**Kick-off: small tracked camera robot for the education catalogue**

Schools, university labs and small workshops keep asking us for a palm-sized tracked robot that sends pictures over Wi-Fi and can also run its own programs. They buy from the catalogue in class sets and repair things themselves. We plan on 1,000 a year.

**Use.** Indoors, on dry floors, carpet and plywood courses. It must reach 0.3 m/s even near the end of a charge, climb a 30° ramp, turn on the spot on that ramp, and pass over a 6 mm cable cover. A program must be able to judge the distance to a blank wall 1 m away from the picture alone. Any light it emits must be harmless to an eye that catches it by accident.

**Size and mass.** Ready to drive, it has to fit a storage cell 120 mm wide, 150 mm long and 125 mm high. Mass is 500 g at most, since children carry trays of them.

**Power.** Four hours on a charge at an average of 3.5 W, from a 7.4 V supply on board. It charges from the unit that we already sell: 8.4 V, 0.8 A, with a 5.5 x 2.1 mm plug.

**Radio.** 2.4 GHz, 802.11b/g, as the schools' networks have it.

**Abuse.** Pupils will drive it into walls: take 50 N rearward on the front, in the middle or at either side. It will also fall over: take 15 N sideways at its highest point. A stalled drive must break nothing.

**Repair.** A school technician must be able to change the battery or a drive motor without soldering.

**Cost.** Parts and assembly at no more than 250 dollars, and no more than 15,000 dollars of tooling in all. With sales this small, I would rather pay a little more per piece than wait years for a tool to earn its money back.

Processes and suppliers are open. Please come back with a layout, the sums behind it, and a plain list of what is still unproven.

# The design

**What the ramp asks of the motors**

I size the drive at the full 500 g. On a 30° ramp gravity pulls back with 0.5 × 9.81 × 0.5 = 2.45 N, or 1.2 N a track. Turning on the spot drags the tracks sideways. With 0.8 friction, 96.9 mm of track on the ground and 84.7 mm between track centres, that adds 0.8 × 4.9 × cos 30° × 96.9 / (4 × 84.7) = 1.0 N a track. The harder-worked track therefore pulls 2.2 N, which at a 12.85 mm pitch radius is 28 N mm.

For small 100:1 gearmotors I assume a rating of about 20 N mm and a stall at 55, which the supplier has to confirm. One per side would be simpler, with an idler at the other end, but 28 N mm is over its rating. Two per side carry 14 each, so I take four, the two on a side tied by their track. The robot steers by the difference between its tracks. These motors turn at 320 rpm on 7.2 V. Ten track pitches of 8.075 mm pass per turn, so the speed is 0.43 m/s before load.

All four stalled on a full charge draw 4 × 0.45 = 1.8 A, and 2.2 A with the boards, below the 2.5 A fuse. Counted as a 2.5 mm round, because of its flat, the shaft sees 55 / 3.07 = 18 MPa in torsion.

**Packing the base**

Two motors sit end to end across each end of the base, which leaves a bay between the pairs. A two-cell 2,000 mAh pack, 51 x 60 x 12.6 mm, fits there. On top of the base it would raise both the boards and the centre of mass, and leave the bay empty. Two stretch-release strips hold it, with their tabs standing up beside it. Foam tape would need prying, which could pierce the pack and start a fire.

The motor section is 11.9 x 9.9 mm, and I stand it on edge. Lying flat, its seat would leave 0.55 mm of end wall and just touch the threads of the deck screws.

The chassis is milled from 6061-T6, 62.5 x 110 x 16 mm, with its underside 7.4 mm above the floor. A die-casting tool would take too much of the tooling money at 1,000 a year, and bent sheet would need extra brackets to locate the motors. Milling asks for round corners in the bay and drilled reliefs in the motor seats.

Each motor drops into its seat, its shaft passing down an open slot. An M1.6 screw through the 2 mm side wall holds the gearbox face. A load on the wheel acts 35.7 mm from the inner end of the steel can and the screw 22.6 mm from it, so the screw takes 1.6 times the load while the can presses on the floor. The whole weight on one wheel gives only 8 N. A rubber pad under the deck, squeezed from 3 to 2.55 mm, keeps the can down on the rebound.

**Wheels and tracks**

These are the only pieces that justify moulds: 4,000 ABS wheels and 2,000 rubber tracks a year. Each wheel has two ribbed drums with a groove between them. The track has a drive rib and a guide lug at every pitch, 34 in all. I want no tensioner, so the track is moulded 1 mm short per strand. At 70 Shore A that gives about 23 mm² × 5.5 MPa × 1% = 1.3 N. The ribs mesh only 0.8 mm deep, so a stalled wheel pulling 55 / 12.85 = 4.3 N may skip. That would spare the gears, but it has to be tried.

**Boards, and a face that gets hit**

The power and radio board is 78.5 mm long with its tongue and the processor board 72 mm. They can't lie end to end on a 110 mm deck, so I stack them on 5 mm spacers and 12 mm pillars, with the camera board upright in front. The deck is 3 mm acrylic: laser cutting makes its outline and holes without a tool.

For distance I use two parallel class 2 laser pointers, 74.6 mm apart. Their spots keep that spacing on the wall, so their spacing in the picture gives the range: 74.6 × 3.6 / 1,000 = 0.27 mm on the sensor at 1 m with a 3.6 mm lens. An ultrasonic ranger would be simpler to read, but the memo wants the answer from the picture.

The lasers could hang on the boards, but then every edge that met them would push on the boards. I put them in a separate 4.5 mm acrylic front plate, bonded to a bent stainless bracket that is screwed through deck and chassis from below. The plate stands 0.9 mm clear round the lens holder and 1 mm ahead of its base, to keep knocks on it away from the camera.

The laser caps stand 8.3 mm ahead of the plate, which is 1.5 mm behind the front of the tracks. With 3 mm more they would meet a wall first and could lose their aim. The lens stands 7.3 mm ahead of the plate, where a narrow post could push it against the camera's header pins. Two rings of the plate's own 4.5 mm sheet, bonded on round the lens, reach 9 mm ahead and take that push. Only the end of a stick thinner than their 17.4 mm mouth can still reach the lens.

With 50 N at the plate's top edge, 50.6 mm above the deck, the bracket bends with 2,530 N mm. At 1.9 mm thick it would see 269 MPa at its screw holes, against a yield of about 205. So it is 2.5 mm thick: the section modulus there is 15.6 × 2.5² / 6 = 16.25 mm³, for 156 MPa. Its two arms beside the grille would alone see 50 × 41.6 / (8.6 × 2.5² / 6) = 232 MPa. A hit at one side adds twist, which this sum leaves out.

The antenna is a bought swivel whip on a post of aluminium angle. Pushed to the robot's left, it folds. Pushed to the right, it is against its stop, and 15 N at 78 mm puts 1,170 / 26.4 = 44 MPa on the plastic tongue of its hinge. The hinge's 2 mm pegs may give sooner.

**Wires, assembly and repair**

A small board behind the battery carries the fuse, power toggle, charging jack and a socket for each motor and for the pack. The toggle connects the pack either to the robot or to the charging path. Six pins go up through the deck to the radio board, so no wire ties deck to chassis. The front motors' leads run beside the battery. Only the lasers' leads and the antenna's thin coaxial cable lie above the deck.

Assembly goes upward: base board, motors with their screws, plugs and pads, battery, deck, antenna post, wheels, tracks, radio board, then processor and camera as one head. The lens is focused next, before the rings hide it. The face slides on from the front and takes two screws from below. Laser plugs and antenna come last.

**Check against the memo**

The changes named below are not in the model that follows, among them a tread that grips enough for the turn on the ramp, which holds up its release, and a larger pack.

- Size: met. 105 mm wide, 134 mm long from tracks to leaning antenna, 110 mm high, in a cell of 120 x 150 x 125.
- Mass: met, at a budget of about 400 g of the 500.
- Four hours: 14.8 Wh / 3.5 W = 4.2 h on paper, with a new pack. That margin is thin, so it is to be tested, and an aged pack will fall short. A larger pack and bay would cure that: are they wanted?
- Charger: met, with a 5.5 x 2.1 mm jack.
- Wi-Fi: met by the choice of an 802.11b/g module.
- Speed: at 6 V the wheels still give 0.36 m/s before load. To keep 0.3 m/s, a motor may then carry only about 7 N mm. Whether hard floor and carpet ask for less is to be tested.
- Ramp and turn: the climb is met, at 1.2 N a track and 8 N mm a motor, the turn is not. At 0.8 friction the motors have the torque for it, 14 of the assumed 20 N mm, but grip is too low: a track holds only 0.8 × 4.9 × cos 30° / 2 = 1.7 N, less than the 2.2 N of a turn on the ramp. The turn needs a tread that grips at 1.35, where both are 2.86 N, or 18.4 N mm a motor. That is so near the assumed 20 that the supplier has to confirm the rating first. If tests find no such tread, I have to ask for a gentler ramp.
- 6 mm cable cover: the chassis clears it, with 7.4 mm underneath. Whether the tracks climb onto it is to be tested.
- Distance at 1 m: to be tested. Eye safety: met by the choice of class 2 lasers.
- 50 N on the front: at its screw holes the bracket holds a central push, even at the plate's top edge. Its arms hold only if the bonded plate shares the bending. That has to be worked out before release, or the arms made wider. The plate and its bond under high hits, and side hits, are to be tested. So are the front wheels' shafts and gearboxes at 50 N, since a flat wall meets the tracks first.
- 15 N at the top: the post holds, with 15 × 75.9 / 9.9 = 115 MPa beside the jack's hole against a yield of about 240. The hinge is to be tested.
- Stalled drive: shaft and wheel bore hold. On a full charge the shaft's flat presses on the bore with about 21 MPa, and ABS yields at about 40. Track skip, the gears and the motors' heat in a long stall are to be tested. On a full charge each motor then takes 0.4 × 8.4 / 7.4 × 8.4 = 3.8 W beside the lithium pack and the fuse won't blow, so each motor bridge switches itself off for 10 s once it has drawn over 0.4 A for 2 s. At their rating the two motors of a side take about 2 × 0.4 × 20 / 55 = 0.3 A, and stalled at 6 V still 0.65 A. One motor stalled alone, with its track off, takes 0.45 A on a full charge, which is also cut off. Below 7.4 V it slips under the limit, so its heat, up to 0.4 × 7.4 = 3 W, is to be tested too.
- Repair without soldering: battery and motors have plugs, but the work is slow. For the battery, the front plate, antenna and deck come off first, and the two strips have to be pulled from under the pack. A motor comes out only after its glued wheel is pulled off. Both are to be tested. Whether the strips pull out upward, round the pack's edge, without tearing has to be tried. A torn strip would bring back the prying, and with it the danger of fire. If strips tear, the pack needs a strap instead; if the glue won't let go, the wheel needs a screw.
- Cost: not costed. Quotes have to show both the 250 and the 15,000 dollars before release. The milled chassis, the laser-cut plates and moulds for only two pieces serve it.

Some weak spots are left. An edge that juts out 41 to 52 mm above the floor still meets the laser caps first and can spoil their aim. That stays open: the caps need guard rings like the lens's. The antenna is first to touch in reverse. There are no encoders, so speed is open loop, and the unsealed gearboxes keep the robot indoors.

design.py (build123d, millimetres) builds the pieces and their assembly, and ends with product, the parts list, where each made piece names the folder of its shop programs. Its other words: bodies: what moves as one, the first standing still; joins: how the copies of a body hold; joints: a tree, each at 0 in the pose drawn; holds_by: the pair that keeps a setting, or hand, or load; couples: gears, screws, belts and cables; rolls: how it runs on the floor; cables: drawn only; order: each copy with the way it comes from, and how far; show: about six seconds of the product at work; along: threaded on before the wire is fixed; in_place: wound, tied or threaded where it sits; yearly: how many are made in a year; spec: the ratings, loads, sizes and flows of such a product; drives: what moves each axis. Part 1 of 2:

FILE: design.py
"""SRV-1 Blackfin: a palm-sized tracked camera robot with four gearmotors, two laser pointers and Wi-Fi.

The robot looks toward -y, its left is +x, and the origin lies on the floor under the middle of the tracks.
"""

import math

from build123d import *


# Running gear
WHEELBASE = 96.9
OVERALL_W = 105
TRACK_H = 29.8
AXLE_Y, AXLE_Z = WHEELBASE / 2, TRACK_H / 2

# Wheel: two ribbed drums with a groove between them for the track's lugs
WHEEL_D, WHEEL_W = 24.4, 20.3
DRUM_R, DRUM_W = 11.4, 6.3
WHEEL_WALL, WHEEL_FILLET = 1.0, 0.4
WHEEL_DRAFT = 1.0
WHEEL_RIBS, WHEEL_RIB_W = 10, 1.3
GROOVE_R, GROOVE_FLOOR_W = 8.6, 6.4
DISH_DEPTH, DISH_BOSS_R = 5.0, 5.4
CAP_R, CAP_H = 3.0, 0.9
SPOKES, SPOKE_T, SPOKE_ROOT_T = 8, 0.9, 1.3
RIM_TEETH, RIM_TOOTH_H, RIM_GAP_W = 30, 0.5, 1.0
HUB_R, HUB_SETBACK = 2.7, 0.6  # hub sleeve
BORE_PLAY, BORE_SEAT_L, VENT_D, LEAD_IN = 0.1, 7, 1.5, 0.3  # D bore, its straight seat, its vent and its mouth
WHEEL_X = OVERALL_W / 2 - WHEEL_W
FRONT_SPOKE_ANGLE, REAR_SPOKE_ANGLE = -18, 90

# Track: every pitch has a tread bar outside, and a drive rib and a guide lug inside
TRACK_W = 19.4
BAND_T = 1.2
STRAIGHT_PITCHES = 12
BAR_W, BAR_TIP_W, BAR_CROWN = 3.5, 2.8, 0.45
DRIVE_RIB_W, DRIVE_RIB_TIP_W = 1.8, 1.2
FLUTES, FLUTE_PITCH, FLUTE_D, FLUTE_DEPTH = 4, 1.4, 1.0, 0.15  # across the band, between two drive ribs
TRACK_SHORT = 1.0  # moulded small all round: 1% of stretch is 1.3 N a strand at 70 Shore A
LUG_W, LUG_TIP_W, LUG_H, LUG_T = 7.0, 3.0, 3.3, 2.6
TRACK_X, TRACK_CENTRES = WHEEL_X + WHEEL_W / 2, WHEELBASE - TRACK_SHORT
# With the drive ribs on the drum, the middle of the band lies on the pitch circle: track and wheel share one pitch
PITCH_R = WHEEL_RIBS * WHEELBASE / STRAIGHT_PITCHES / math.tau
TRACK_GRIP = PITCH_R * TRACK_SHORT / WHEELBASE
BAND_R = PITCH_R - TRACK_GRIP - BAND_T / 2

# Gearmotor, 100:1, standing on edge
MOTOR_H, MOTOR_W = 11.9, 9.9
GEARBOX_L, CAN_L, END_CAP_L = 9.1, 15, 1.5
GEAR_PLATES = ((0, 1.0), (4.9, 0.8), (8.3, 0.8))  # depth behind the face and thickness
BUSH_D, REAR_BOSS_D, BOSS_L = 4, 5, 1
SHAFT_D, SHAFT_L, SHAFT_FLAT, JOURNAL_D = 3, 18, 2.5, 1.5
TAG_OFFSET, TAG_L, TAG_SLEEVE = 4.0, 1.5, (2.2, 1.2)  # solder tags in shrink sleeves
FACE_THREAD, FACE_HOLE_OFFSET = 1.6, 4.5  # two M1.6 holes 9 apart in the gearbox face

# Chassis
CHASSIS_W, CHASSIS_L, CHASSIS_H, CHASSIS_Z = 62.5, 110, 16, 7.4
EDGE_BREAK, CORNER_R = 0.3, 0.5
SIDE_WALL, BAY_REAR, BAY_CORNER_R = 2, 41.5, 2.5  # battery bay
BOSS_REACH, BOSS_CORNER_R = 3.7, 1.5  # metal round the deck screws
LEDGE_Y, LEDGE_H = 30.5, 4.6  # two ledges carry the base board
SEAT_PLAY, SEAT_END_PLAY = 0.1, 0.3  # motor in its seat, across and along
RELIEF_D, RELIEF_INSET = 3.2, 1.1  # drilled corners of the motor seats
TAG_SLOT_W, WIRE_WAY_W = 3.4, 4.6  # ways for the motor leads
SHAFT_SLOT_W = 4.2
DECK_SCREW_X, DECK_SCREW_Y = 23, 41
DECK_SCREW_L, TAP_DEPTH, TAP_DRILL_D, TAP_DRILL_DEPTH = 8, 7, 2.5, 9
CHASSIS_TOP = CHASSIS_Z + CHASSIS_H
BOSS_X, BOSS_Y = DECK_SCREW_X - BOSS_REACH, DECK_SCREW_Y - BOSS_REACH
MOTOR_X = CHASSIS_W / 2 - SIDE_WALL
SEAT_L, SEAT_W = GEARBOX_L + CAN_L + BOSS_L + SEAT_END_PLAY, MOTOR_W + SEAT_PLAY
BAY_Z = AXLE_Z - MOTOR_H / 2
FLOOR_T = BAY_Z - CHASSIS_Z
SHAFT_SLOT_FLOOR = AXLE_Z - SHAFT_SLOT_W / 2 - CHASSIS_Z
# A screw through the side wall holds each gearbox, and the wheel's load presses the can onto the floor of its seat
MOTOR_SCREW_L, MOTOR_SCREW_HOLE_D, MOTOR_SCREW_Z = 3, 1.8, AXLE_Z - FACE_HOLE_OFFSET
MOTOR_PAD = (13, 9, 3)  # 45 Shore A, squeezed 15% between can and deck, keeps the can down on the rebound
PAD_CORNER_R = 1.5

# Battery
BATTERY = (51, 60, 12.6)
BATTERY_Y = -5
BATTERY_STRIP = (50, 12, 0.5, 13.5)  # stretch-release strip: length under the pack, width, thickness, and height of the tab beside the pack
BATTERY_STRIP_X, BATTERY_STRIP_PITCH = BATTERY[0] / 2 + 0.7, 30
BATTERY_PAD = (50, 59, 0.5)  # foam over the pack; with the air above, it has room to swell by 9%

# Base board, behind the battery: every lead of the base plugs into it
BASE_FRONT, BASE_PLAY, BASE_Z = 26.3, 0.4, CHASSIS_Z + LEDGE_H
BASE_SCREWS = [(24.5 * side, 33.7) for side in (1, -1)]
BASE_THREAD, BASE_SCREW_L, BASE_HOLE_D = 2.5, 6, 2.7
SWITCH_AT, SWITCH_D = (-12.2, 32.7), 6  # a finger has 14 free on both sides of the lever, with the charger plugged in
SWITCH_BODY, SWITCH_PIN_PITCH = (13, 8, 9.5), 4.7
SWITCH_BUSH_H, TOGGLE_PIVOT, TOGGLE_L, TOGGLE_THROW = 5.8, 3.5, 15.5, 12
JACK_AT = (13.1, 36.5)  # for a 5.5 x 2.1 plug with a grip of up to 14
JACK_BODY, JACK_D, JACK_H, JACK_PIN_PITCH = (9, 9, 9.5), 8, 13.5, 5
BLADE, BLADE_HOLE_D = (0.8, 1.2), 1.6  # pins of switch and jack
LINK_AT, LINK_COLUMNS = (0.5, 31.4), 3  # six ways up to the radio board
MOTOR_SOCKETS = [(x * side, y) for side in (1, -1) for x, y in ((25.6, 28.5), (2.7, 37.1))[::side]]  # Molex PicoBlade
BATTERY_SOCKET_AT, EZMATE_PITCH, EZMATE_SOCKET = (9.5, 29.1), 1.2, (4.5, 4.2, 1.6)  # Molex Pico-EZmate

# Deck
DECK_T = 3
DECK_TOP = CHASSIS_TOP + DECK_T
M3, M3_CLEAR, M3_CLOSE, M3_SINK_D = 3, 3.4, 3.2, 6.72
PANEL_PLAY, LINK_WINDOW = 0.6, (9, 6, 1.5)  # round switch, jack and the six pins

# Front plate
PLATE_Y, PLATE_T, PLATE_TOP = -53, 4.5, 77
FOOT_W, HEAD_W, EARS_W = 39, 54.6, 95.4
EAR_BOTTOM, EAR_TOP = 38.2, 55.2
SHOULDER_R, NECK_R, EAR_R, ARMPIT_R = 11.5, 5, 5, 1.5
GRILLE_SLOTS, GRILLE_PITCH, GRILLE_W, GRILLE_H, GRILLE_Z = 7, 3.9, 2.4, 17.4, 43.2
LENS_Z, LENS_HOLE_D = 63.6, 17.4  # the plate stands clear of the camera all round
LENS_RING_D = 23  # two rings of the plate's sheet guard the lens, and stay behind the front of the tracks
LASER_X, LASER_Z = 37.3, 46.5
EYE_X, EYE_D = 25.4, 3.2

# Plate bracket: bonded into a recess in the plate's back, and drawn down onto deck and chassis by two screws from below
BRACKET_T, BRACKET_W, BRACKET_H, BRACKET_CORNER_R = 2.5, 35, 19, 2  # bent at a radius of one thickness
BRACKET_GAP_W, BRACKET_GAP_Z = 26.4, 7.8  # it leaves the grille open
BRACKET_FOOT_W, BRACKET_FOOT_L, BRACKET_NECK_L = 21.6, 13.5, 6.5  # it slides in between the front spacers
RECESS_DEPTH, RECESS_PLAY = 0.5, 0.2
BRACKET_Y = PLATE_Y + PLATE_T - RECESS_DEPTH
PLATE_SCREWS, PLATE_SCREW_L = [(7.2 * side, -40.4) for side in (1, -1)], 22

# Laser module
LASER_D, LASER_L, LASER_NOSE = 11, 33, 8.3  # the caps stay behind the front of the tracks
LASER_CAP_L, LASER_KNURL_L, LASER_MOUTH_D, LASER_FLUTES = 5, 3.6, 7, 32
LASER_PLAY = 0.1  # glue line; a jig holds each beam on its mark while the glue sets

# Boards
BOARD_T, PITCH, PIN_W, PIN_HOLE_D, PIN_TAIL = 1.6, 2.54, 0.64, 1.0, 3.0
CONTACT_GRIP = 0.05  # sockets and plugs are this much tighter than what they grip
HEADER_COLUMNS, SOCKET_H, STRIP_H, PIN_REACH = 16, 8.5, 2.5, 6
SPACER_H, PILLAR_H, SPACER_AF = 5, 12, 5  # they set the boards' heights
RADIO_Z = DECK_TOP + SPACER_H
RADIO_TOP = RADIO_Z + BOARD_T
CPU_Z = RADIO_TOP + PILLAR_H
CPU_TOP = CPU_Z + BOARD_T
BASE_TOP = BASE_Z + BOARD_T
STACK_Y = 24.1
RADIO_W, RADIO_REAR = 54, 27.3
RADIO_FRONT = -43.5
TONGUE_W, TONGUE_REAR = 10, 35  # carries the pins to the base board
CPU_W, CPU_REAR = 49, 29.4
CPU_FRONT, CPU_NOSE_W, RADIO_NOSE_W = -43, 41.6, 39.6
SCREW_ROOM, BOARD_EAR = 3.2, 3.3  # both boards leave the front deck screws free, and have an ear for each pillar
BOARD_CORNER_R = 1
STUDS = [(x * side, y) for x, y in ((14, -39.5), (15.5, 16)) for side in (1, -1)]
STUD_L = 16  # guides the board before its pins enter; nylon, locked by its spacer at 0.1 N m, which puts 6 MPa on the acrylic
PILLARS = [(28 * side, -37) for side in (1, -1)]
PILLAR_SCREW_L = 6
JUMPERS_AT, JUMPER_COLUMNS, JUMPER_H = (-8.4, 17.3), 3, 6.2
MODULE_AT, MODULE_W, MODULE_STRIP_H, MODULE_H = (-4, -11.7), 45, 4.5, 9.5
MODULE_PINS, MODULE_PITCH, MODULE_ROWS, MODULE_HOLE_D = 20, 2, 40, 0.8
COAX_AT = (-18, 19.5)  # U.FL socket on the module
LASER_SOCKETS = [(24.2, -8), (-24.4, 16)]  # Molex PicoBlade, left and right
PICO_PITCH, PICO_HOLE_D, PICO_SOCKET, PICO_MATED_H = 1.25, 0.5, (4.25, 3.2, 4.2), 5.7

# Camera
CAMERA_Y, CAMERA_W, CAMERA_TOP = -45, 41, 76.7
CAMERA_BOTTOM = 45.6
CAMERA_HOLE_INSET, CAMERA_HOLE_D = 2.8, 2.7
CAMERA_ROW_Z = CPU_TOP + PITCH
CAMERA_STRIP_Y = CAMERA_Y + BOARD_T + SOCKET_H
CAMERA_PADS_SETBACK = 5.3
HOLDER_BASE, HOLDER_BASE_H, HOLDER_SCREW_X = 17, 2.5, 11  # M12 x 0.5 holder, 22 screw spacing
HOLDER_CAVITY, HOLDER_CAVITY_H = 14, 1.5
M2, M2_BOARD_HOLE, HOLDER_SCREW_L = 2, 2.2, 4
HOLDER_D, HOLDER_H, LOCK_RING_H, LOCK_RING_FLUTES = 15.6, 8.2, 1.7, 60
LENS_THREAD_D, LENS_D, LENS_HEAD_L, LENS_REACH, LENS_L = 12, 15.5, 5, 15.3, 12.3

# Antenna
ANTENNA_Y, WHIP_X, WHIP_LEAN = 48.7, 22, 14
WHIP_L, WHIP_HEEL, WHIP_D, WHIP_TIP_D = 78, 5, 10, 8.6
WHIP_TAPER, WHIP_GROOVES = (17, 36), (63.8, 67.8)
KNUCKLE_D, KNUCKLE_L, KNUCKLE_GAP, FORK_W = 9.6, 8.5, 7, 4.4
PIVOT_D, PIVOT_L = 2, 7.6  # pegs on the knuckle's tongue
SMA_D, SMA_L, SMA_AF, SMA_NUT_H, SMA_TAIL, SMA_GRIP = 6.35, 11, 8, 2, 6, 4.5  # RP-SMA, 1/4-36
SMA_HOLE_D, SMA_WASHER_D, SMA_WASHER_T = 6.5, 10.2, 0.5
# The post is a piece of 1 x 1/2 x 1/8 inch angle; a flat of the jack's flange lies on its foot, so that the jack can't turn
POST_FACE_X, POST_H, POST_W = -5.7, 12.7, 12.4
POST_FOOT_L, POST_FOOT_W, POST_T, POST_ROOT_R, FLANGE_PLAY = 25.4, 17.1, 3.175, 3.5, 0.1
POST_SCREWS, POST_SCREW_L = [(-15, DECK_SCREW_Y), (-DECK_SCREW_X, DECK_SCREW_Y)], 12  # through the deck into the chassis
POST_RISE = POST_T + FLANGE_PLAY + SMA_AF / 2
ANTENNA_Z, POST_X = DECK_TOP + POST_RISE, POST_FACE_X - POST_T
COUPLING_X = POST_X + SMA_L - SMA_GRIP
KNUCKLE_X = WHIP_X - KNUCKLE_GAP - KNUCKLE_L

# Wires
WIRE_D, COAX_D = 0.8, 1.13
BEND_FACTOR = 3.4

ON_FLOOR = (Align.CENTER, Align.CENTER, Align.MIN)
HANGING = (Align.CENTER, Align.CENTER, Align.MAX)
UPSIDE_DOWN = Rot(X=180)
CORNERS = [(1, -1), (1, 1), (-1, 1), (-1, -1)]


def tan(degrees):
    return math.tan(math.radians(degrees))


def turned(points, mode=Mode.ADD):
    """Revolves a profile of (radius, z) about z, in the part that is being built. A third number rounds that corner."""
    with BuildSketch(Plane.XZ) as profile:
        Polygon(*[p[:2] for p in points], align=None)
        for r, z, rounding in (p for p in points if len(p) == 3):
            fillet(vertices_at(profile, (r, z)), rounding)
    revolve(profile.sketch, axis=Axis.Z, mode=mode)


def hexagon(across_flats, z, height):
    with BuildSketch(Plane.XY.offset(z)) as section:
        RegularPolygon(across_flats / 2, 6, major_radius=False)
    extrude(section.sketch, amount=height)


def vertices_at(sketch, *points):
    """The sketch's corners at these points and at their mirror images across x = 0."""
    return [v for v in sketch.vertices() if any(math.dist((abs(v.X), v.Y), p) < 0.01 for p in points)]


def both_sides(half):
    return half + [(-x, y) for x, y in reversed(half)]


def grid(centre, columns, rows=2, pitch=PITCH, row_pitch=PITCH):
    """Pin places of a header that lies along x."""
    return [(centre[0] + (i - (columns - 1) / 2) * pitch, centre[1] + (j - (rows - 1) / 2) * row_pitch) for i in range(columns) for j in range(rows)]


def along_y(centre, places):
    return [(centre[0] + y, centre[1] + x) for x, y in places]


STACK_PINS = grid((0, STACK_Y), HEADER_COLUMNS)
CAMERA_PINS = grid((0, CAMERA_STRIP_Y + CAMERA_PADS_SETBACK), HEADER_COLUMNS)
CAMERA_SOCKET_PINS = grid((0, CAMERA_ROW_Z - LENS_Z), HEADER_COLUMNS)
JUMPER_PINS = grid(JUMPERS_AT, JUMPER_COLUMNS)
MODULE_ROW_PINS = grid((0, 0), MODULE_PINS, 2, MODULE_PITCH, MODULE_ROWS)
LINK_PINS = grid(LINK_AT, LINK_COLUMNS)
SWITCH_PINS, JACK_PINS = grid(SWITCH_AT, 3, 1, SWITCH_PIN_PITCH), grid(JACK_AT, 2, 1, JACK_PIN_PITCH)
MOTOR_PINS = [grid(at, 2, 1, PICO_PITCH)[::-side] for at, (side, _) in zip(MOTOR_SOCKETS, CORNERS)]
LASER_PINS = [along_y(at, grid((0, 0), 2, 1, PICO_PITCH)) for at in LASER_SOCKETS]
DECK_SCREWS = [(sx * DECK_SCREW_X, sy * DECK_SCREW_Y) for sx, sy in CORNERS if (sx, sy) != (-1, 1)]  # a post screw takes the fourth corner
SEATS = [(sx * (MOTOR_X - SEAT_L / 2), sy * AXLE_Y) for sx, sy in CORNERS]
RELIEFS = [(x + sx * (SEAT_L / 2 - RELIEF_INSET), y + sy * (SEAT_W / 2 - RELIEF_INSET)) for x, y in SEATS for sx, sy in CORNERS]
CAMERA_HOLES = [(side * (CAMERA_W / 2 - CAMERA_HOLE_INSET), CAMERA_TOP - CAMERA_HOLE_INSET - LENS_Z) for side in (1, -1)]
HOLDER_SCREWS = [(HOLDER_SCREW_X, 0), (-HOLDER_SCREW_X, 0)]
POST_HOLES = [(POST_FACE_X - x, ANTENNA_Y - y) for x, y in POST_SCREWS]


# ---------------------------------------------------------------- made pieces


def bay_corners(ledges):
    """Counter-clockwise round the bay, which is stepped round the screw bosses at the rear and, lower down, round the ledges."""
    rear, post_boss = LEDGE_Y if ledges else BOSS_Y, POST_SCREWS[0][0] + BOSS_REACH
    right_ledge = [(-BOSS_X, BOSS_Y), (-BOSS_X, LEDGE_Y)] if ledges else []
    return [(MOTOR_X, -BOSS_Y), (MOTOR_X, rear), (BOSS_X, rear), (BOSS_X, BAY_REAR), (post_boss, BAY_REAR), (post_boss, BOSS_Y), *right_ledge, (-MOTOR_X, rear), (-MOTOR_X, -BOSS_Y)]


def rounded_outline(corners, outer_r, inner_r):
    """A counter-clockwise polygon, with one radius on the corners that stand out and another on those that stand in."""
    with BuildSketch() as outline:
        Polygon(*corners, align=None)
        for before, at, after in zip(corners[-1:] + corners, corners, corners[1:] + corners[:1]):
            turns_left = (Vector(at) - Vector(before)).cross(Vector(after) - Vector(at)).Z > 0
            fillet(outline.vertices().sort_by_distance((*at, 0))[0], outer_r if turns_left else inner_r)
    return outline.sketch


def bay_outline(ledges):
    return rounded_outline(bay_corners(ledges), BAY_CORNER_R, BOSS_CORNER_R)


def make_chassis():
    above_ledges, floor = bay_outline(False), bay_outline(True)
    with BuildPart() as chassis:
        with BuildSketch():
            RectangleRounded(CHASSIS_W, CHASSIS_L, CORNER_R)
        extrude(amount=CHASSIS_H)
        # Bay, with a wire way from each end to the slot between the motors' solder tags
        extrude(Plane.XY.offset(LEDGE_H) * above_ledges, amount=CHASSIS_H, mode=Mode.SUBTRACT)
        with BuildSketch(Plane.XY.offset(FLOOR_T)) as bay:
            add(floor)
            Rectangle(WIRE_WAY_W, WHEELBASE)
            with Locations((0, AXLE_Y), (0, -AXLE_Y)):
                Rectangle(2 * MOTOR_X - SEAT_L, TAG_SLOT_W)
            fillet(vertices_at(bay, (WIRE_WAY_W / 2, BAY_REAR), (WIRE_WAY_W / 2, -BOSS_Y)), BOSS_CORNER_R)
        extrude(amount=CHASSIS_H, mode=Mode.SUBTRACT)
        # Seats for the 11.9 x 9.9 gearmotors
        with BuildSketch(Plane.XY.offset(FLOOR_T)):
            with Locations(*SEATS):
                Rectangle(SEAT_L, SEAT_W)
            with Locations(*RELIEFS):
                Circle(RELIEF_D / 2)
        extrude(amount=CHASSIS_H, mode=Mode.SUBTRACT)
        with Locations(*[(sx * MOTOR_X, sy * AXLE_Y, SHAFT_SLOT_FLOOR) for sx, sy in CORNERS]):
            Box(4 * SIDE_WALL, SHAFT_SLOT_W, CHASSIS_H, align=ON_FLOOR, mode=Mode.SUBTRACT)
        faces = chassis.faces().group_by(Axis.Z)
        chamfer(faces[-1].edges() + faces[0].edges(), EDGE_BREAK)
        # M3 holes for the screws of deck and antenna post
        with Locations(*[(x, y, CHASSIS_H) for x, y in DECK_SCREWS + POST_SCREWS]):
            CounterSinkHole(M3 / 2, M3 / 2 + EDGE_BREAK, TAP_DEPTH, 90)
            Hole(TAP_DRILL_D / 2, TAP_DRILL_DEPTH)
        # M2.5 holes for the base board, and holes for the screws of front plate and gearboxes
        with Locations(*BASE_SCREWS):
            Hole(BASE_THREAD / 2)
        with Locations(*[Pos(at) * UPSIDE_DOWN for at in PLATE_SCREWS]):
            CounterSinkHole(M3_CLOSE / 2, M3_SINK_D / 2, counter_sink_angle=90)
        with Locations(*[(sx * MOTOR_X, sy * AXLE_Y, MOTOR_SCREW_Z - CHASSIS_Z) for sx, sy in CORNERS]):
            Cylinder(MOTOR_SCREW_HOLE_D / 2, 4 * SIDE_WALL, rotation=(0, 90, 0), mode=Mode.SUBTRACT)
    return chassis.part


def deck_outline():
    with BuildSketch() as deck:
        RectangleRounded(CHASSIS_W, CHASSIS_L, CORNER_R)
        with Locations(*DECK_SCREWS, *POST_SCREWS, *PLATE_SCREWS, *STUDS):
            Circle(M3_CLEAR / 2, mode=Mode.SUBTRACT)
        with Locations(SWITCH_AT):
            Circle((SWITCH_D + PANEL_PLAY) / 2, mode=Mode.SUBTRACT)
        with Locations(JACK_AT):
            Circle((JACK_D + PANEL_PLAY) / 2, mode=Mode.SUBTRACT)
        with Locations(LINK_AT):
            RectangleRounded(*LINK_WINDOW, mode=Mode.SUBTRACT)
    return deck.sketch


def make_deck():
    with BuildPart() as deck:
        extrude(deck_outline(), amount=DECK_T)
        # The studs' heads lie flush with the underside, over the battery
        with Locations(*STUDS):
            Cone(M3_SINK_D / 2, M3_CLEAR / 2, (M3_SINK_D - M3_CLEAR) / 2, align=ON_FLOOR, mode=Mode.SUBTRACT)
    return deck.part


def front_plate_outline():
    """Seen from the front, with y = 0 on the deck."""
    low, high, top = EAR_BOTTOM - DECK_TOP, EAR_TOP - DECK_TOP, PLATE_TOP - DECK_TOP
    with BuildSketch() as plate:
        Polygon(*both_sides([(FOOT_W / 2, 0), (FOOT_W / 2, low), (EARS_W / 2, low), (EARS_W / 2, high), (HEAD_W / 2, high), (HEAD_W / 2, top)]), align=None)
        fillet(vertices_at(plate, (HEAD_W / 2, top)), SHOULDER_R)
        fillet(vertices_at(plate, (HEAD_W / 2, high)), NECK_R)
        fillet(vertices_at(plate, (EARS_W / 2, low), (EARS_W / 2, high)), EAR_R)
        fillet(vertices_at(plate, (FOOT_W / 2, low)), ARMPIT_R)
        with Locations((0, GRILLE_Z - DECK_TOP)), GridLocations(GRILLE_PITCH, 0, GRILLE_SLOTS, 1):
            SlotOverall(GRILLE_H, GRILLE_W, rotation=90, mode=Mode.SUBTRACT)
        with Locations((0, LENS_Z - DECK_TOP)):
            Circle(LENS_HOLE_D / 2, mode=Mode.SUBTRACT)
        with Locations((0, LASER_Z - DECK_TOP)):
            with GridLocations(2 * LASER_X, 0, 2, 1):
                Circle((LASER_D + LASER_PLAY) / 2, mode=Mode.SUBTRACT)
            with GridLocations(2 * EYE_X, 0, 2, 1):
                Circle(EYE_D / 2, mode=Mode.SUBTRACT)
    return plate.sketch


def make_front_plate():
    """Its back is at z = 0."""
    with BuildPart() as plate:
        extrude(front_plate_outline(), amount=PLATE_T)
        # Recess for the bracket and lead-ins for the lasers
        with BuildSketch():
            RectangleRounded(BRACKET_W + RECESS_PLAY, 2 * BRACKET_H + RECESS_PLAY, BRACKET_CORNER_R)
        extrude(amount=RECESS_DEPTH, mode=Mode.SUBTRACT)
        with Locations((0, LASER_Z - DECK_TOP)), GridLocations(2 * LASER_X, 0, 2, 1):
            Cone((LASER_D + LASER_PLAY) / 2 + LEAD_IN, (LASER_D + LASER_PLAY) / 2, LEAD_IN, align=ON_FLOOR, mode=Mode.SUBTRACT)
    return plate.part


def lens_ring_outline():
    with BuildSketch() as ring:
        Circle(LENS_RING_D / 2)
        Circle(LENS_HOLE_D / 2, mode=Mode.SUBTRACT)
    return ring.sketch


def make_lens_ring():
    """Its back is at z = 0."""
    with BuildPart() as ring:
        extrude(lens_ring_outline(), amount=PLATE_T)
    return ring.part


def bracket_leg_outline():
    """Seen from the front, with y = 0 on the deck: an arm rises on each side of the grille."""
    with BuildSketch() as leg:
        Rectangle(BRACKET_W, BRACKET_H, align=(Align.CENTER, Align.MIN))
        with Locations((0, BRACKET_GAP_Z)):
            Rectangle(BRACKET_GAP_W, BRACKET_H, align=(Align.CENTER, Align.MIN), mode=Mode.SUBTRACT)
        fillet(vertices_at(leg, (BRACKET_W / 2, BRACKET_H), (BRACKET_GAP_W / 2, BRACKET_H)), BRACKET_CORNER_R)
        fillet(vertices_at(leg, (BRACKET_GAP_W / 2, BRACKET_GAP_Z)), BRACKET_T / 2)
    return leg.sketch


def bracket_foot_outline():
    """Seen from above, with y = 0 on the plate."""
    neck, heel = (BRACKET_FOOT_W / 2, BRACKET_NECK_L), (BRACKET_FOOT_W / 2, BRACKET_FOOT_L)
    with BuildSketch() as foot:
        Polygon(*both_sides([(BRACKET_W / 2, 0), (BRACKET_W / 2, 2 * BRACKET_T + LEAD_IN), neck, heel]), align=None)
        fillet(vertices_at(foot, neck, heel), BRACKET_CORNER_R)
    return foot.sketch


def make_plate_bracket():
    t, leg, foot = BRACKET_T, bracket_leg_outline(), bracket_foot_outline()
    with BuildPart() as bracket:
        with BuildSketch(Plane.YZ) as profile:
            Polygon((0, 0), (BRACKET_FOOT_L, 0), (BRACKET_FOOT_L, t), (t, t), (t, BRACKET_H), (0, BRACKET_H), align=None)
            fillet(vertices_at(profile, (t, t)), t)
            fillet(vertices_at(profile, (0, 0)), 2 * t)
        extrude(amount=BRACKET_W / 2, both=True)
        extrude(foot, amount=BRACKET_H, mode=Mode.INTERSECT)
        extrude(Plane.XZ * leg, amount=-BRACKET_FOOT_L, mode=Mode.INTERSECT)
        with Locations(*[(x, y - BRACKET_Y) for x, y in PLATE_SCREWS]):
            Hole(M3 / 2)
    return bracket.part


def antenna_post_outline():
    """The upright and the end of the foot, with x = 0 under the jack and y = 0 on the deck."""
    side, far = POST_W / 2, POST_FOOT_W - POST_W / 2
    with BuildSketch() as post:
        Polygon((-side, 0), (far, 0), (far, POST_T), (side, POST_T), (side, POST_H), (-side, POST_H), align=None)
        fillet(vertices_at(post, (side, POST_H)), POST_H - POST_RISE)
        fillet(vertices_at(post, (side, POST_T)), POST_ROOT_R)
    return post.sketch


def make_antenna_post():
    """The angle's corner lies along y, and its foot points to +x."""
    outline = Plane.YZ * antenna_post_outline()
    with BuildPart() as post:
        extrude(outline, amount=POST_T)
        with Locations((0, -POST_W / 2)):
            Box(POST_FOOT_L, POST_FOOT_W, POST_T, align=Align.MIN)
        with Locations(Plane.YZ), Locations((0, POST_RISE)):
            Hole(SMA_HOLE_D / 2)
        with Locations(*POST_HOLES):
            Hole(M3_CLEAR / 2)
    return post.part


def d_section(play=0.0):
    """The motor shaft: 3 round, 2.5 across its flat."""
    with BuildSketch() as section:
        Circle((SHAFT_D + play) / 2)
        with Locations((SHAFT_FLAT - SHAFT_D / 2 + play / 2, 0)):
            Rectangle(SHAFT_D, SHAFT_D, align=(Align.MIN, Align.CENTER), mode=Mode.SUBTRACT)
    return section.sketch


def make_wheel():
    """Axis along z, from the inner face to the outer one. The mould parts at the two edges of the groove."""
    slope, wall, blend = tan(WHEEL_DRAFT), WHEEL_WALL, WHEEL_FILLET
    rim_r, bore_r = DRUM_R - DRUM_W * slope, DRUM_R - DRUM_W * slope - wall
    inner, outer = DRUM_W, WHEEL_W - DRUM_W
    floor_low, floor_high = (WHEEL_W - GROOVE_FLOOR_W) / 2, (WHEEL_W + GROOVE_FLOOR_W) / 2
    dish = WHEEL_W - DISH_DEPTH
    trough = floor_high + wall
    shaft_end = MOTOR_X + SHAFT_L - WHEEL_X
    core_r = GROOVE_R - wall

    with BuildPart() as rib:
        for start, end in ((inner, 0), (outer, WHEEL_W)):
            for z, shrink in ((start, 0), (end, DRUM_W * slope)):
                with BuildSketch(Plane.XY.offset(z)):
                    with Locations((WHEEL_D / 2 - WHEEL_RIB_W / 2, 0)):
                        Circle(WHEEL_RIB_W / 2 - shrink)
            loft(ruled=True)
    with BuildPart() as spoke:
        root = bore_r + wall / 2
        with BuildSketch(Plane.XZ):
            Polygon((DISH_BOSS_R - wall / 2, dish - wall / 2), (core_r - wall / 2, trough - wall / 2), (root, outer + wall / 2), (root, WHEEL_W - wall / 4),
                    (bore_r - wall / 2, WHEEL_W - wall / 4), (DISH_BOSS_R, dish), (DISH_BOSS_R - wall / 2, dish), align=None)
        extrude(amount=SPOKE_ROOT_T, both=True)
        for z, grow in ((floor_high, 2 * (WHEEL_W - floor_high) * slope), (WHEEL_W, 0)):
            with BuildSketch(Plane.XY.offset(z)):
                Polygon((CAP_R, -(SPOKE_T + grow) / 2), (DRUM_R, -(SPOKE_ROOT_T + grow) / 2), (DRUM_R, (SPOKE_ROOT_T + grow) / 2), (CAP_R, (SPOKE_T + grow) / 2), align=None)
        loft(ruled=True, mode=Mode.INTERSECT)
    with BuildPart() as notch:
        with BuildSketch(Plane.YZ.offset(bore_r - wall / 2)):
            Polygon((-RIM_GAP_W / 2 - 0.1, 0), (RIM_GAP_W / 2 + 0.1, 0), (RIM_GAP_W / 2 - 0.1, RIM_TOOTH_H), (-RIM_GAP_W / 2 + 0.1, RIM_TOOTH_H), align=None)
        extrude(amount=2 * wall)

    with BuildPart() as wheel:
        turned([(0, HUB_SETBACK), (HUB_R, HUB_SETBACK), (HUB_R + dish * slope, dish - wall, blend), (DISH_BOSS_R - wall / 4, dish - wall, blend),
                (core_r - GROOVE_FLOOR_W * slope, floor_high - wall / 4, blend), (core_r, floor_low - 0.8 * wall), (bore_r - inner * slope, inner - 0.8 * wall, blend), (bore_r, 0),
                (rim_r, 0), (DRUM_R, inner), (GROOVE_R, floor_low, blend), (GROOVE_R, floor_high, blend), (DRUM_R, outer), (rim_r, WHEEL_W),
                (bore_r, WHEEL_W), (bore_r - inner * slope, outer + wall, blend), (core_r, trough, blend), (DISH_BOSS_R + wall / 2, dish - wall / 2), (DISH_BOSS_R, dish),
                (CAP_R, dish), (CAP_R - CAP_H, dish + CAP_H), (0, dish + CAP_H)])
        with PolarLocations(0, WHEEL_RIBS):
            add(rib.part)
        with PolarLocations(0, SPOKES):
            add(spoke.part)
        with PolarLocations(0, RIM_TEETH, start_angle=180 / RIM_TEETH):
            add(notch.part, mode=Mode.SUBTRACT)
        # D bore for the 3 mm motor shaft, which stops on its end
        extrude(d_section(BORE_PLAY), amount=shaft_end, mode=Mode.SUBTRACT)
        extrude(Pos(0, 0, shaft_end - BORE_SEAT_L) * d_section(BORE_PLAY), amount=BORE_SEAT_L - shaft_end, taper=-WHEEL_DRAFT, mode=Mode.SUBTRACT)
        with Locations((0, 0, HUB_SETBACK)):
            Cone(SHAFT_D / 2 + LEAD_IN, SHAFT_D / 2 - 2 * LEAD_IN, 3 * LEAD_IN, align=ON_FLOOR, mode=Mode.SUBTRACT)
        Cylinder(VENT_D / 2, WHEEL_W, align=ON_FLOOR, mode=Mode.SUBTRACT)
    return wheel.part


def track_place(pitches):
    """So many pitches round the loop, with its x pointing out of the loop and its origin on the centre line of the axles."""
    half, along = divmod(pitches, STRAIGHT_PITCHES + WHEEL_RIBS / 2)
    straight, wrapped = min(along, STRAIGHT_PITCHES), max(along - STRAIGHT_PITCHES, 0)
    return Rot(Z=180 * half) * Pos(TRACK_CENTRES * (straight / STRAIGHT_PITCHES - 0.5), 0) * Rot(Z=90 - 360 * wrapped / WHEEL_RIBS)


def make_track():
    """The loop at its moulded length, lying in the xy plane."""
    middle, face, tip = BAND_R + BAND_T / 2, BAND_R + BAND_T, DRUM_R - TRACK_GRIP
    pitches = range(2 * STRAIGHT_PITCHES + WHEEL_RIBS)
    flutes = [(k - (FLUTES - 1) / 2) * FLUTE_PITCH * STRAIGHT_PITCHES / TRACK_CENTRES for k in range(FLUTES)]
    with BuildPart() as cleat:
        # Tread bar, crowned across the track
        with BuildSketch():
            Polygon((middle, -BAR_W / 2), (face, -BAR_W / 2), (AXLE_Z, -BAR_TIP_W / 2), (AXLE_Z, BAR_TIP_W / 2), (face, BAR_W / 2), (middle, BAR_W / 2), align=None)
        extrude(amount=TRACK_W / 2, both=True)
        with BuildSketch(Plane.XZ):
            with BuildLine():
                crown = ThreePointArc((AXLE_Z - BAR_CROWN, -TRACK_W / 2), (AXLE_Z, 0), (AXLE_Z - BAR_CROWN, TRACK_W / 2))
                Polyline(crown @ 1, (middle, TRACK_W / 2), (middle, -TRACK_W / 2), crown @ 0)
            make_face()
        extrude(amount=BAR_W, both=True, mode=Mode.INTERSECT)
        # Drive rib
        with BuildSketch():
            Polygon((tip, -DRIVE_RIB_TIP_W / 2), (BAND_R, -DRIVE_RIB_W / 2), (middle, -DRIVE_RIB_W / 2), (middle, DRIVE_RIB_W / 2), (BAND_R, DRIVE_RIB_W / 2), (tip, DRIVE_RIB_TIP_W / 2), align=None)
        extrude(amount=TRACK_W / 2, both=True)
        # Guide lug
        with BuildSketch(Plane.XZ) as lug:
            flank = [(middle, LUG_W / 2), (BAND_R - LUG_H / 2, LUG_W / 2 - 0.3), (BAND_R - LUG_H, LUG_TIP_W / 2)]
            Polygon(*flank, *[(r, -z) for r, z in reversed(flank)], align=None)
            fillet([v for v in lug.vertices() if v.X < BAND_R], LUG_T / 2)
        extrude(amount=LUG_T / 2, both=True)
    with BuildPart() as track:
        with BuildSketch():
            SlotCenterToCenter(TRACK_CENTRES, 2 * face)
            SlotCenterToCenter(TRACK_CENTRES, 2 * BAND_R, mode=Mode.SUBTRACT)
            with Locations(*[track_place(k + flute) * Pos(BAND_R + FLUTE_DEPTH - FLUTE_D / 2, 0) for k in pitches for flute in flutes]):
                Circle(FLUTE_D / 2, mode=Mode.SUBTRACT)
        extrude(amount=TRACK_W / 2, both=True)
        with Locations(*[track_place(k + 0.5) for k in pitches]):
            add(cleat.part)
    return track.part


def pad_outline(size):
    with BuildSketch() as outline:
        RectangleRounded(size[0], size[1], PAD_CORNER_R)
    return outline.sketch


def make_motor_pad():
    with BuildPart() as pad:
        extrude(pad_outline(MOTOR_PAD), amount=MOTOR_PAD[2])
    return pad.part


def make_battery_pad():
    with BuildPart() as pad:
        extrude(pad_outline(BATTERY_PAD), amount=BATTERY_PAD[2])
    return pad.part


def bare_board(outline, holes):
    with BuildPart() as board:
        extrude(outline, amount=BOARD_T)
        for d, places in holes:
            with Locations(*places):
                Hole(d / 2)
    return board.part


def base_board_outline():
    """It fills the rear of the bay, which locates it."""
    inset = [(x - math.copysign(BASE_PLAY, x), max(y - BASE_PLAY, BASE_FRONT)) for x, y in bay_corners(False)]
    return rounded_outline(inset, BAY_CORNER_R - BASE_PLAY, BOSS_CORNER_R + BASE_PLAY)


def make_base_board():
    return bare_board(base_board_outline(), [(BASE_HOLE_D, BASE_SCREWS), (PIN_HOLE_D, LINK_PINS), (BLADE_HOLE_D, SWITCH_PINS + JACK_PINS), (PICO_HOLE_D, sum(MOTOR_PINS, []))])


def stack_outline(width, rear, nose_w, front):
    """A flat board of the stack: its nose lies between the front deck screws, and its ears beside them."""
    (x, y), notch = PILLARS[0], SCREW_ROOM - DECK_SCREW_Y
    ear_front, ear_rear, slant = y - BOARD_EAR, y + 1.2 * BOARD_EAR, DECK_SCREW_X + SCREW_ROOM * tan(22.5)
    with BuildSketch() as outline:
        Polygon(*both_sides([(nose_w / 2, front), (nose_w / 2, notch), (slant, notch), (slant + notch - ear_front, ear_front), (x + BOARD_EAR, ear_front),
                             (x + BOARD_EAR, ear_rear), (width / 2, ear_rear), (width / 2, rear)]), align=None)
        fillet([v for v in outline.vertices() if v.Y < 0], BOARD_CORNER_R)
    return outline.sketch


def radio_board_outline():
    body = stack_outline(RADIO_W, RADIO_REAR, RADIO_NOSE_W, RADIO_FRONT)
    with BuildSketch() as outline:
        add(body)
        with Locations((LINK_AT[0], 0)):
            Rectangle(TONGUE_W, TONGUE_REAR, align=(Align.CENTER, Align.MIN))
        fillet([v for v in outline.vertices() if v.Y > STACK_Y and abs(v.X) < RADIO_W / 2 - 1], BOARD_CORNER_R)
    return outline.sketch


def make_radio_board():
    return bare_board(radio_board_outline(), [(M3_CLOSE, STUDS + PILLARS), (PIN_HOLE_D, STACK_PINS + LINK_PINS), (MODULE_HOLE_D, along_y(MODULE_AT, MODULE_ROW_PINS)),
                                              (PICO_HOLE_D, LASER_PINS[0] + LASER_PINS[1])])


def processor_board_outline():
    return stack_outline(CPU_W, CPU_REAR, CPU_NOSE_W, CPU_FRONT)


def make_processor_board():
    return bare_board(processor_board_outline(), [(M3_CLOSE, PILLARS), (PIN_HOLE_D, STACK_PINS + CAMERA_PINS + JUMPER_PINS)])


def camera_board_outline():
    """Seen from the front, with the origin on the lens axis."""
    with BuildSketch() as outline:
        with Locations((0, CAMERA_BOTTOM - LENS_Z)):
            Rectangle(CAMERA_W, CAMERA_TOP - CAMERA_BOTTOM, align=(Align.CENTER, Align.MIN))
    return outline.sketch


def make_camera_board():
    return bare_board(camera_board_outline(), [(CAMERA_HOLE_D, CAMERA_HOLES), (M2_BOARD_HOLE, HOLDER_SCREWS), (PIN_HOLE_D, CAMERA_SOCKET_PINS)])


# ---------------------------------------------------------------- bought pieces


def make_gearbox():
    """Three plates on two posts. The face is at z = 0, the shaft points to +z."""
    with BuildPart() as gearbox:
        for depth, thickness in GEAR_PLATES:
            with BuildSketch(Plane.XY.offset(-depth)):
                RectangleRounded(MOTOR_H, MOTOR_W, 0.8)
            extrude(amount=-thickness)
        Cylinder(BUSH_D / 2, BOSS_L, align=ON_FLOOR)
        with Locations((4.3, -3.3), (-4.3, 3.3)):
            Cylinder(1.1, GEARBOX_L, align=HANGING)
        with Locations((3.1, 1.9), (-3.1, -1.9)):
            Cylinder(0.8, GEARBOX_L, align=HANGING)
            with Locations((0, 0, -3.3), (0, 0, -6.5)):
                Cylinder(2.7, 1.1, align=HANGING)
        with Locations((0, 0, -1.1)):
            Cylinder(SHAFT_D / 2 + 0.02, 3, align=ON_FLOOR, mode=Mode.SUBTRACT)
        Cylinder(JOURNAL_D / 2 + 0.02, 6, align=HANGING, mode=Mode.SUBTRACT)
        with GridLocations(2 * FACE_HOLE_OFFSET, 0, 2, 1):
            Cylinder(FACE_THREAD / 2, GEAR_PLATES[0][1], align=HANGING, mode=Mode.SUBTRACT)
    return gearbox.part


def make_motor():
    """Can, end cap, rear boss and sleeved solder tags, behind the gearbox."""
    back = -GEARBOX_L - CAN_L
    with BuildPart() as motor:
        with BuildSketch(Plane.XY.offset(-GEARBOX_L)):
            Circle(MOTOR_H / 2)
            Rectangle(MOTOR_H, MOTOR_W, mode=Mode.INTERSECT)
        extrude(amount=-CAN_L)
        with BuildSketch(Plane.XY.offset(back + END_CAP_L)):
            Circle(MOTOR_H)
            Circle(MOTOR_H / 2 - 0.2, mode=Mode.SUBTRACT)
        extrude(amount=-END_CAP_L, mode=Mode.SUBTRACT)
        for side in (1, -1):
            with BuildSketch(Plane.XZ.offset(side * MOTOR_W / 2)):
                with Locations((0, back + CAN_L / 2)), GridLocations(3.6, 0, 2, 1):
                    SlotOverall(6, 1, rotation=90)
            extrude(amount=0.3, both=True, mode=Mode.SUBTRACT)
        with Locations((0, 0, back)):
            Cylinder(REAR_BOSS_D / 2, BOSS_L, align=HANGING)
            with GridLocations(2 * TAG_OFFSET, 0, 2, 1):
                Box(*TAG_SLEEVE, TAG_L, align=HANGING)
    return motor.part


def make_output_shaft():
    with BuildPart() as shaft:
        turned([(0, -5.7), (JOURNAL_D / 2, -5.7), (JOURNAL_D / 2, -2.9), (2.8, -2.9), (2.8, -1.05), (SHAFT_D / 2, -1.05),
                (SHAFT_D / 2, SHAFT_L - LEAD_IN), (SHAFT_D / 2 - LEAD_IN, SHAFT_L), (0, SHAFT_L)])
        with Locations((SHAFT_FLAT - SHAFT_D / 2, 0, 2 * BOSS_L)):
            Box(SHAFT_D, SHAFT_D, SHAFT_L, align=(Align.MIN, Align.CENTER, Align.MIN), mode=Mode.SUBTRACT)
    return shaft.part


def make_battery():
    with BuildPart() as battery:
        Box(*BATTERY)
        fillet(battery.edges(), 1.2)
    return battery.part


def make_battery_strip():
    """It lies on z = 0, under the pack; the outside of its tab is at x = 0."""
    length, width, thickness, tab = BATTERY_STRIP
    with BuildPart() as strip:
        for size in ((length, width, thickness), (thickness, width, tab)):
            Box(*size, align=(Align.MAX, Align.CENTER, Align.MIN))
    return strip.part


def make_switch():
    """It stands on the board, at z = 0."""
    pivot = DECK_TOP + TOGGLE_PIVOT - BASE_TOP
    mouth = (SWITCH_BUSH_H - TOGGLE_PIVOT) * tan(TOGGLE_THROW) + 1.2 / math.cos(math.radians(TOGGLE_THROW))
    with BuildPart() as switch:
        Box(*SWITCH_BODY, align=ON_FLOOR)
        Cylinder(SWITCH_D / 2, DECK_TOP + SWITCH_BUSH_H - BASE_TOP, align=ON_FLOOR)
        chamfer(switch.edges().sort_by(Axis.Z)[-1], LEAD_IN)
        with GridLocations(SWITCH_PIN_PITCH, 0, 3, 1):
            Box(*BLADE, PIN_TAIL, align=HANGING)
        with Locations((0, 0, pivot)):
            Sphere(2.02, mode=Mode.SUBTRACT)
            Cylinder(mouth, SWITCH_BUSH_H, align=ON_FLOOR, mode=Mode.SUBTRACT)
    return switch.part


def make_toggle():
    tip_r = 1.8
    with BuildPart() as toggle:
        Sphere(2)
        turned([(0, 0), (1.2, 0), (1.2, 4), (tip_r, TOGGLE_L - tip_r), (0, TOGGLE_L - tip_r)])
        with Locations((0, 0, TOGGLE_L - tip_r)):
            Sphere(tip_r, arc_size1=0, align=ON_FLOOR)
    return toggle.part


def make_jack():
    """It stands on the board, at z = 0, with its mouth up."""
    with BuildPart() as jack:
        Box(*JACK_BODY, align=ON_FLOOR)
        Cylinder(JACK_D / 2, JACK_H, align=ON_FLOOR)
        chamfer(jack.edges().sort_by(Axis.Z)[-1], LEAD_IN)
        turned([(1, JACK_H - 10), (2.95, JACK_H - 10), (2.95, JACK_H), (0, JACK_H), (0, JACK_H - 1.5), (1, JACK_H - 2)], Mode.SUBTRACT)
        with GridLocations(JACK_PIN_PITCH, 0, 2, 1):
            Box(*BLADE, PIN_TAIL, align=HANGING)
    return jack.part


def hex_nut(thread, across_flats, height):
    corner, flat = across_flats / math.sqrt(3), across_flats / 2
    bevel = (corner - flat) * tan(30)
    with BuildPart() as nut:
        hexagon(across_flats, 0, height)
        turned([(thread / 2, 0), (flat - 0.05, 0), (corner + 0.05, bevel), (corner + 0.05, height - bevel), (flat - 0.05, height), (thread / 2, height)], Mode.INTERSECT)
    return nut.part


def make_antenna_washer():
    with BuildPart() as washer:
        Cylinder(SMA_WASHER_D / 2, SMA_WASHER_T, align=ON_FLOOR)
        Hole(SMA_HOLE_D / 2)
    return washer.part


def make_antenna_nut():
    return hex_nut(SMA_D, SMA_AF, SMA_NUT_H)


def make_board_nut():
    return hex_nut(M3, 5.5, 2.4)


def make_spacer():
    return hex_nut(M3, SPACER_AF, SPACER_H)


def make_pillar():
    return hex_nut(M3, SPACER_AF, PILLAR_H)


def pan_screw(d, length, head_d, head_h):
    """ISO 7045, with its cross recess."""
    with BuildPart() as screw:
        with BuildSketch(Plane.XZ):
            with BuildLine():
                shank = Polyline((0, head_h), (0, -length), (0.38 * d, -length), (d / 2, 0.12 * d - length), (d / 2, 0), (head_d / 2, 0), (head_d / 2, 0.45 * head_h))
                dome = ThreePointArc(shank @ 1, (0.42 * head_d, 0.8 * head_h), (0.28 * head_d, head_h))
                Line(dome @ 1, shank @ 0)
            make_face()
        revolve(axis=Axis.Z)
        for plane in (Plane.XZ, Plane.YZ):
            with BuildSketch(plane):
                Polygon((-d / 6, 0.3 * head_h), (d / 6, 0.3 * head_h), (d / 2, head_h), (-d / 2, head_h), align=None)
            extrude(amount=d / 10, both=True, mode=Mode.SUBTRACT)
    return screw.part


def button_screw(length):
    """ISO 7380, with its hexagon socket."""
    head_r, head_h = 2.85, 1.65
    with BuildPart() as screw:
        with BuildSketch(Plane.XZ):
            with BuildLine():
                shank = Polyline((0, head_h), (0, -length), (1.15, -length), (M3 / 2, 0.35 - length), (M3 / 2, 0), (head_r, 0), (head_r, 0.25))
                dome = RadiusArc(shank @ 1, (1.25, head_h), -3.2)
                Line(dome @ 1, shank @ 0)
            make_face()
        revolve(axis=Axis.Z)
        with BuildSketch(Plane.XY.offset(head_h)):
            RegularPolygon(1, 6, major_radius=False)
        extrude(amount=-1.1, mode=Mode.SUBTRACT)
    return screw.part

def make_deck_screw():
    return button_screw(DECK_SCREW_L)


def make_post_screw():
    return button_screw(POST_SCREW_L)


def make_motor_screw():
    return pan_screw(FACE_THREAD, MOTOR_SCREW_L, 3.2, 1.3)


def make_base_screw():
    return pan_screw(BASE_THREAD, BASE_SCREW_L, 5, 2.1)


def make_pillar_screw():
    return pan_screw(M3, PILLAR_SCREW_L, 5.6, 2.4)


def make_holder_screw():
    return pan_screw(M2, HOLDER_SCREW_L, 4, 1.6)


def countersunk_screw(length):
    """ISO 10642."""
    with BuildPart() as screw:
        turned([(0, -length), (1.2, -length), (M3 / 2, 0.3 - length), (M3 / 2, (M3 - M3_SINK_D) / 2), (M3_SINK_D / 2, 0), (0, 0)])
        with BuildSketch():
            RegularPolygon(1, 6, major_radius=False)
        extrude(amount=-1.3, mode=Mode.SUBTRACT)
    return screw.part


def make_stud():
    return countersunk_screw(STUD_L)


def make_plate_screw():
    return countersunk_screw(PLATE_SCREW_L)


def pin_strip(columns, height):
    """The moulding of a two-row header, nicked between its columns."""
    with BuildPart() as strip:
        with BuildSketch() as outline:
            Rectangle(columns * PITCH, 2 * PITCH)
            with GridLocations(PITCH, 2 * PITCH, columns + 1, 2):
                Rectangle(0.5, 0.5, rotation=45, mode=Mode.SUBTRACT)
            with GridLocations(PITCH, PITCH, columns, 2):
                Rectangle(PIN_W, PIN_W, mode=Mode.SUBTRACT)
        extrude(outline.sketch, amount=height)
    return strip.part


def square_pins(columns, top):
    with BuildPart() as pins:
        with Locations((0, 0, -PIN_TAIL)), GridLocations(PITCH, PITCH, columns, 2):
            Box(PIN_W, PIN_W, PIN_TAIL + top, align=ON_FLOOR)
    return pins.part


def make_stack_header():
    return pin_strip(HEADER_COLUMNS, PILLAR_H - SOCKET_H)


def make_stack_pins():
    return square_pins(HEADER_COLUMNS, PILLAR_H - SOCKET_H + PIN_REACH)


def make_base_header():
    return pin_strip(LINK_COLUMNS, STRIP_H)


def make_base_pins():
    return square_pins(LINK_COLUMNS, RADIO_Z - BASE_TOP - SOCKET_H + PIN_REACH)


def make_jumper_header():
    return pin_strip(JUMPER_COLUMNS, STRIP_H)


def make_jumper_pins():
    return square_pins(JUMPER_COLUMNS, STRIP_H + PIN_REACH)


def make_camera_header():
    return pin_strip(HEADER_COLUMNS, STRIP_H)


def make_camera_pins():
    """Right-angle pins. The origin lies on the board, between the two rows of holes."""
    with BuildPart() as pins:
        for y, z in ((-PITCH / 2, PITCH / 2), (PITCH / 2, 1.5 * PITCH)):
            with Locations((0, y, z)), GridLocations(PITCH, 0, HEADER_COLUMNS, 1):
                Box(PIN_W, PIN_W, z + PIN_TAIL, align=HANGING)
                with Locations((0, PIN_W / 2)):
                    Box(PIN_W, y + PIN_W / 2 + CAMERA_PADS_SETBACK + PIN_REACH, PIN_W, align=(Align.CENTER, Align.MAX, Align.CENTER))
    return pins.part


def pin_socket(columns):
    """Two rows, standing on z = 0 with its mouths up."""
    with BuildPart() as socket:
        Box(columns * PITCH, 2 * PITCH, SOCKET_H, align=ON_FLOOR)
        with Locations((0, 0, SOCKET_H)), GridLocations(PITCH, PITCH, columns, 2):
            Box(PIN_W - CONTACT_GRIP, PIN_W - CONTACT_GRIP, PIN_REACH + 0.5, align=HANGING, mode=Mode.SUBTRACT)
    return socket.part


def socket_tails(columns):
    """A socket's contacts, where they pass through the board, with their solder."""
    with BuildPart() as tails:
        with GridLocations(PITCH, PITCH, columns, 2):
            Cylinder(PIN_HOLE_D / 2 - 0.05, BOARD_T, align=HANGING)
            with Locations((0, 0, -BOARD_T)):
                Cone(0.3, 0.8, PIN_TAIL - BOARD_T, align=HANGING)
    return tails.part


def make_socket():
    return pin_socket(HEADER_COLUMNS)


def make_socket_tails():
    return socket_tails(HEADER_COLUMNS)


def make_base_socket():
    return pin_socket(LINK_COLUMNS)


def make_base_contacts():
    return socket_tails(LINK_COLUMNS)


def make_jumper():
    with BuildPart() as jumper:
        Box(PITCH - 0.1, 2 * PITCH - 0.1, JUMPER_H, align=ON_FLOOR)
        with GridLocations(0, PITCH, 1, 2):
            Box(PIN_W - CONTACT_GRIP, PIN_W - CONTACT_GRIP, JUMPER_H, align=ON_FLOOR, mode=Mode.SUBTRACT)
        with Locations((0, 0, JUMPER_H)):
            Box(1.4, 3.8, 1.2, align=HANGING, mode=Mode.SUBTRACT)
    return jumper.part


def make_radio_module():
    """Shield, board and U.FL plug on two pin strips, standing on z = 0."""
    with BuildPart() as module:
        with Locations((0, 0, MODULE_STRIP_H)):
            Box(MODULE_W, MODULE_W, 1, align=ON_FLOOR)
            with Locations((0, -2.5)):
                Box(MODULE_W - 2, MODULE_W - 7, MODULE_H - MODULE_STRIP_H, align=ON_FLOOR)
            with Locations(COAX_AT):
                Cylinder(1.4, 3.3, align=ON_FLOOR)
        with BuildSketch() as strips:
            with GridLocations(MODULE_ROWS, 0, 2, 1):
                Rectangle(2.4, MODULE_PINS * MODULE_PITCH)
                with GridLocations(2.4, MODULE_PITCH, 2, MODULE_PINS - 1):
                    Rectangle(0.4, 0.4, rotation=45, mode=Mode.SUBTRACT)
        extrude(strips.sketch, amount=MODULE_STRIP_H)
        with Locations(*along_y((0, 0), MODULE_ROW_PINS)):
            Box(0.5, 0.5, PIN_TAIL, align=HANGING)
    return module.part


def make_wire_socket():
    """Top entry, two ways, keyed by a slot in its wall."""
    length, width, height = PICO_SOCKET
    with BuildPart() as socket:
        Box(length, width, height, align=ON_FLOOR)
        with BuildSketch(Plane.XY.offset(1.5)):
            Rectangle(length - 1, width - 1)
            Rectangle(length / 3, width, align=(Align.CENTER, Align.MIN))
        extrude(amount=height, mode=Mode.SUBTRACT)
        with GridLocations(PICO_PITCH, 0, 2, 1):
            Box(0.32, 0.32, PIN_TAIL, align=HANGING)
    return socket.part


def make_wire_plug():
    length, width, _ = PICO_SOCKET
    with BuildPart() as plug:
        with Locations((0, 0, 1.5)):
            Box(length - 1 + CONTACT_GRIP, width - 1 + CONTACT_GRIP, PICO_MATED_H - 1.5, align=ON_FLOOR)
            Box(length / 3 - 0.1, width / 2, PICO_MATED_H - 1.5, align=(Align.CENTER, Align.MIN, Align.MIN))
        with Locations((0, 0, PICO_MATED_H)):
            Box(length, width - 1, 0.8, align=HANGING)
    return plug.part


def make_battery_socket():
    """A flat tray that takes its plug from above; the leads leave toward +x, through the gap that keys it."""
    length, width, height = EZMATE_SOCKET
    with BuildPart() as socket:
        Box(length, width, height, align=ON_FLOOR)
        with BuildSketch(Plane.XY.offset(0.3)):
            Rectangle(length - 1, width - 1)
            Rectangle(length, 2 * EZMATE_PITCH, align=(Align.MIN, Align.CENTER))
        extrude(amount=height, mode=Mode.SUBTRACT)
    return socket.part


def make_battery_plug():
    length, width, height = EZMATE_SOCKET
    with BuildPart() as plug:
        with BuildSketch(Plane.XY.offset(0.3)):
            Rectangle(length - 1 + CONTACT_GRIP, width - 1 + CONTACT_GRIP)
            Rectangle(length / 2, 2 * EZMATE_PITCH - 0.1, align=(Align.MIN, Align.CENTER))
        extrude(amount=height - 0.3)
    return plug.part


def make_laser():
    """The beam leaves toward +z; the front of the focus cap is at z = 0."""
    r, mouth = LASER_D / 2, LASER_MOUTH_D / 2
    with BuildPart() as laser:
        turned([(0, -LASER_L), (r - 0.3, -LASER_L), (r, 0.3 - LASER_L), (r, -LASER_CAP_L - 0.6), (r - 1, -LASER_CAP_L - 0.6), (r - 1, -LASER_CAP_L), (r, -LASER_CAP_L),
                (r, -0.6), (r - 0.5, 0), (mouth, 0), (mouth, -1.6), (mouth - 0.7, -1.6), (mouth - 0.7, -2.6), (1.5, -4), (1.5, -4.6), (0, -4.2)])
        with BuildSketch(Plane.XY.offset(-LASER_CAP_L)):
            with PolarLocations(r, LASER_FLUTES):
                Rectangle(0.45, 0.45, rotation=45)
        extrude(amount=LASER_KNURL_L, mode=Mode.SUBTRACT)
    return laser.part
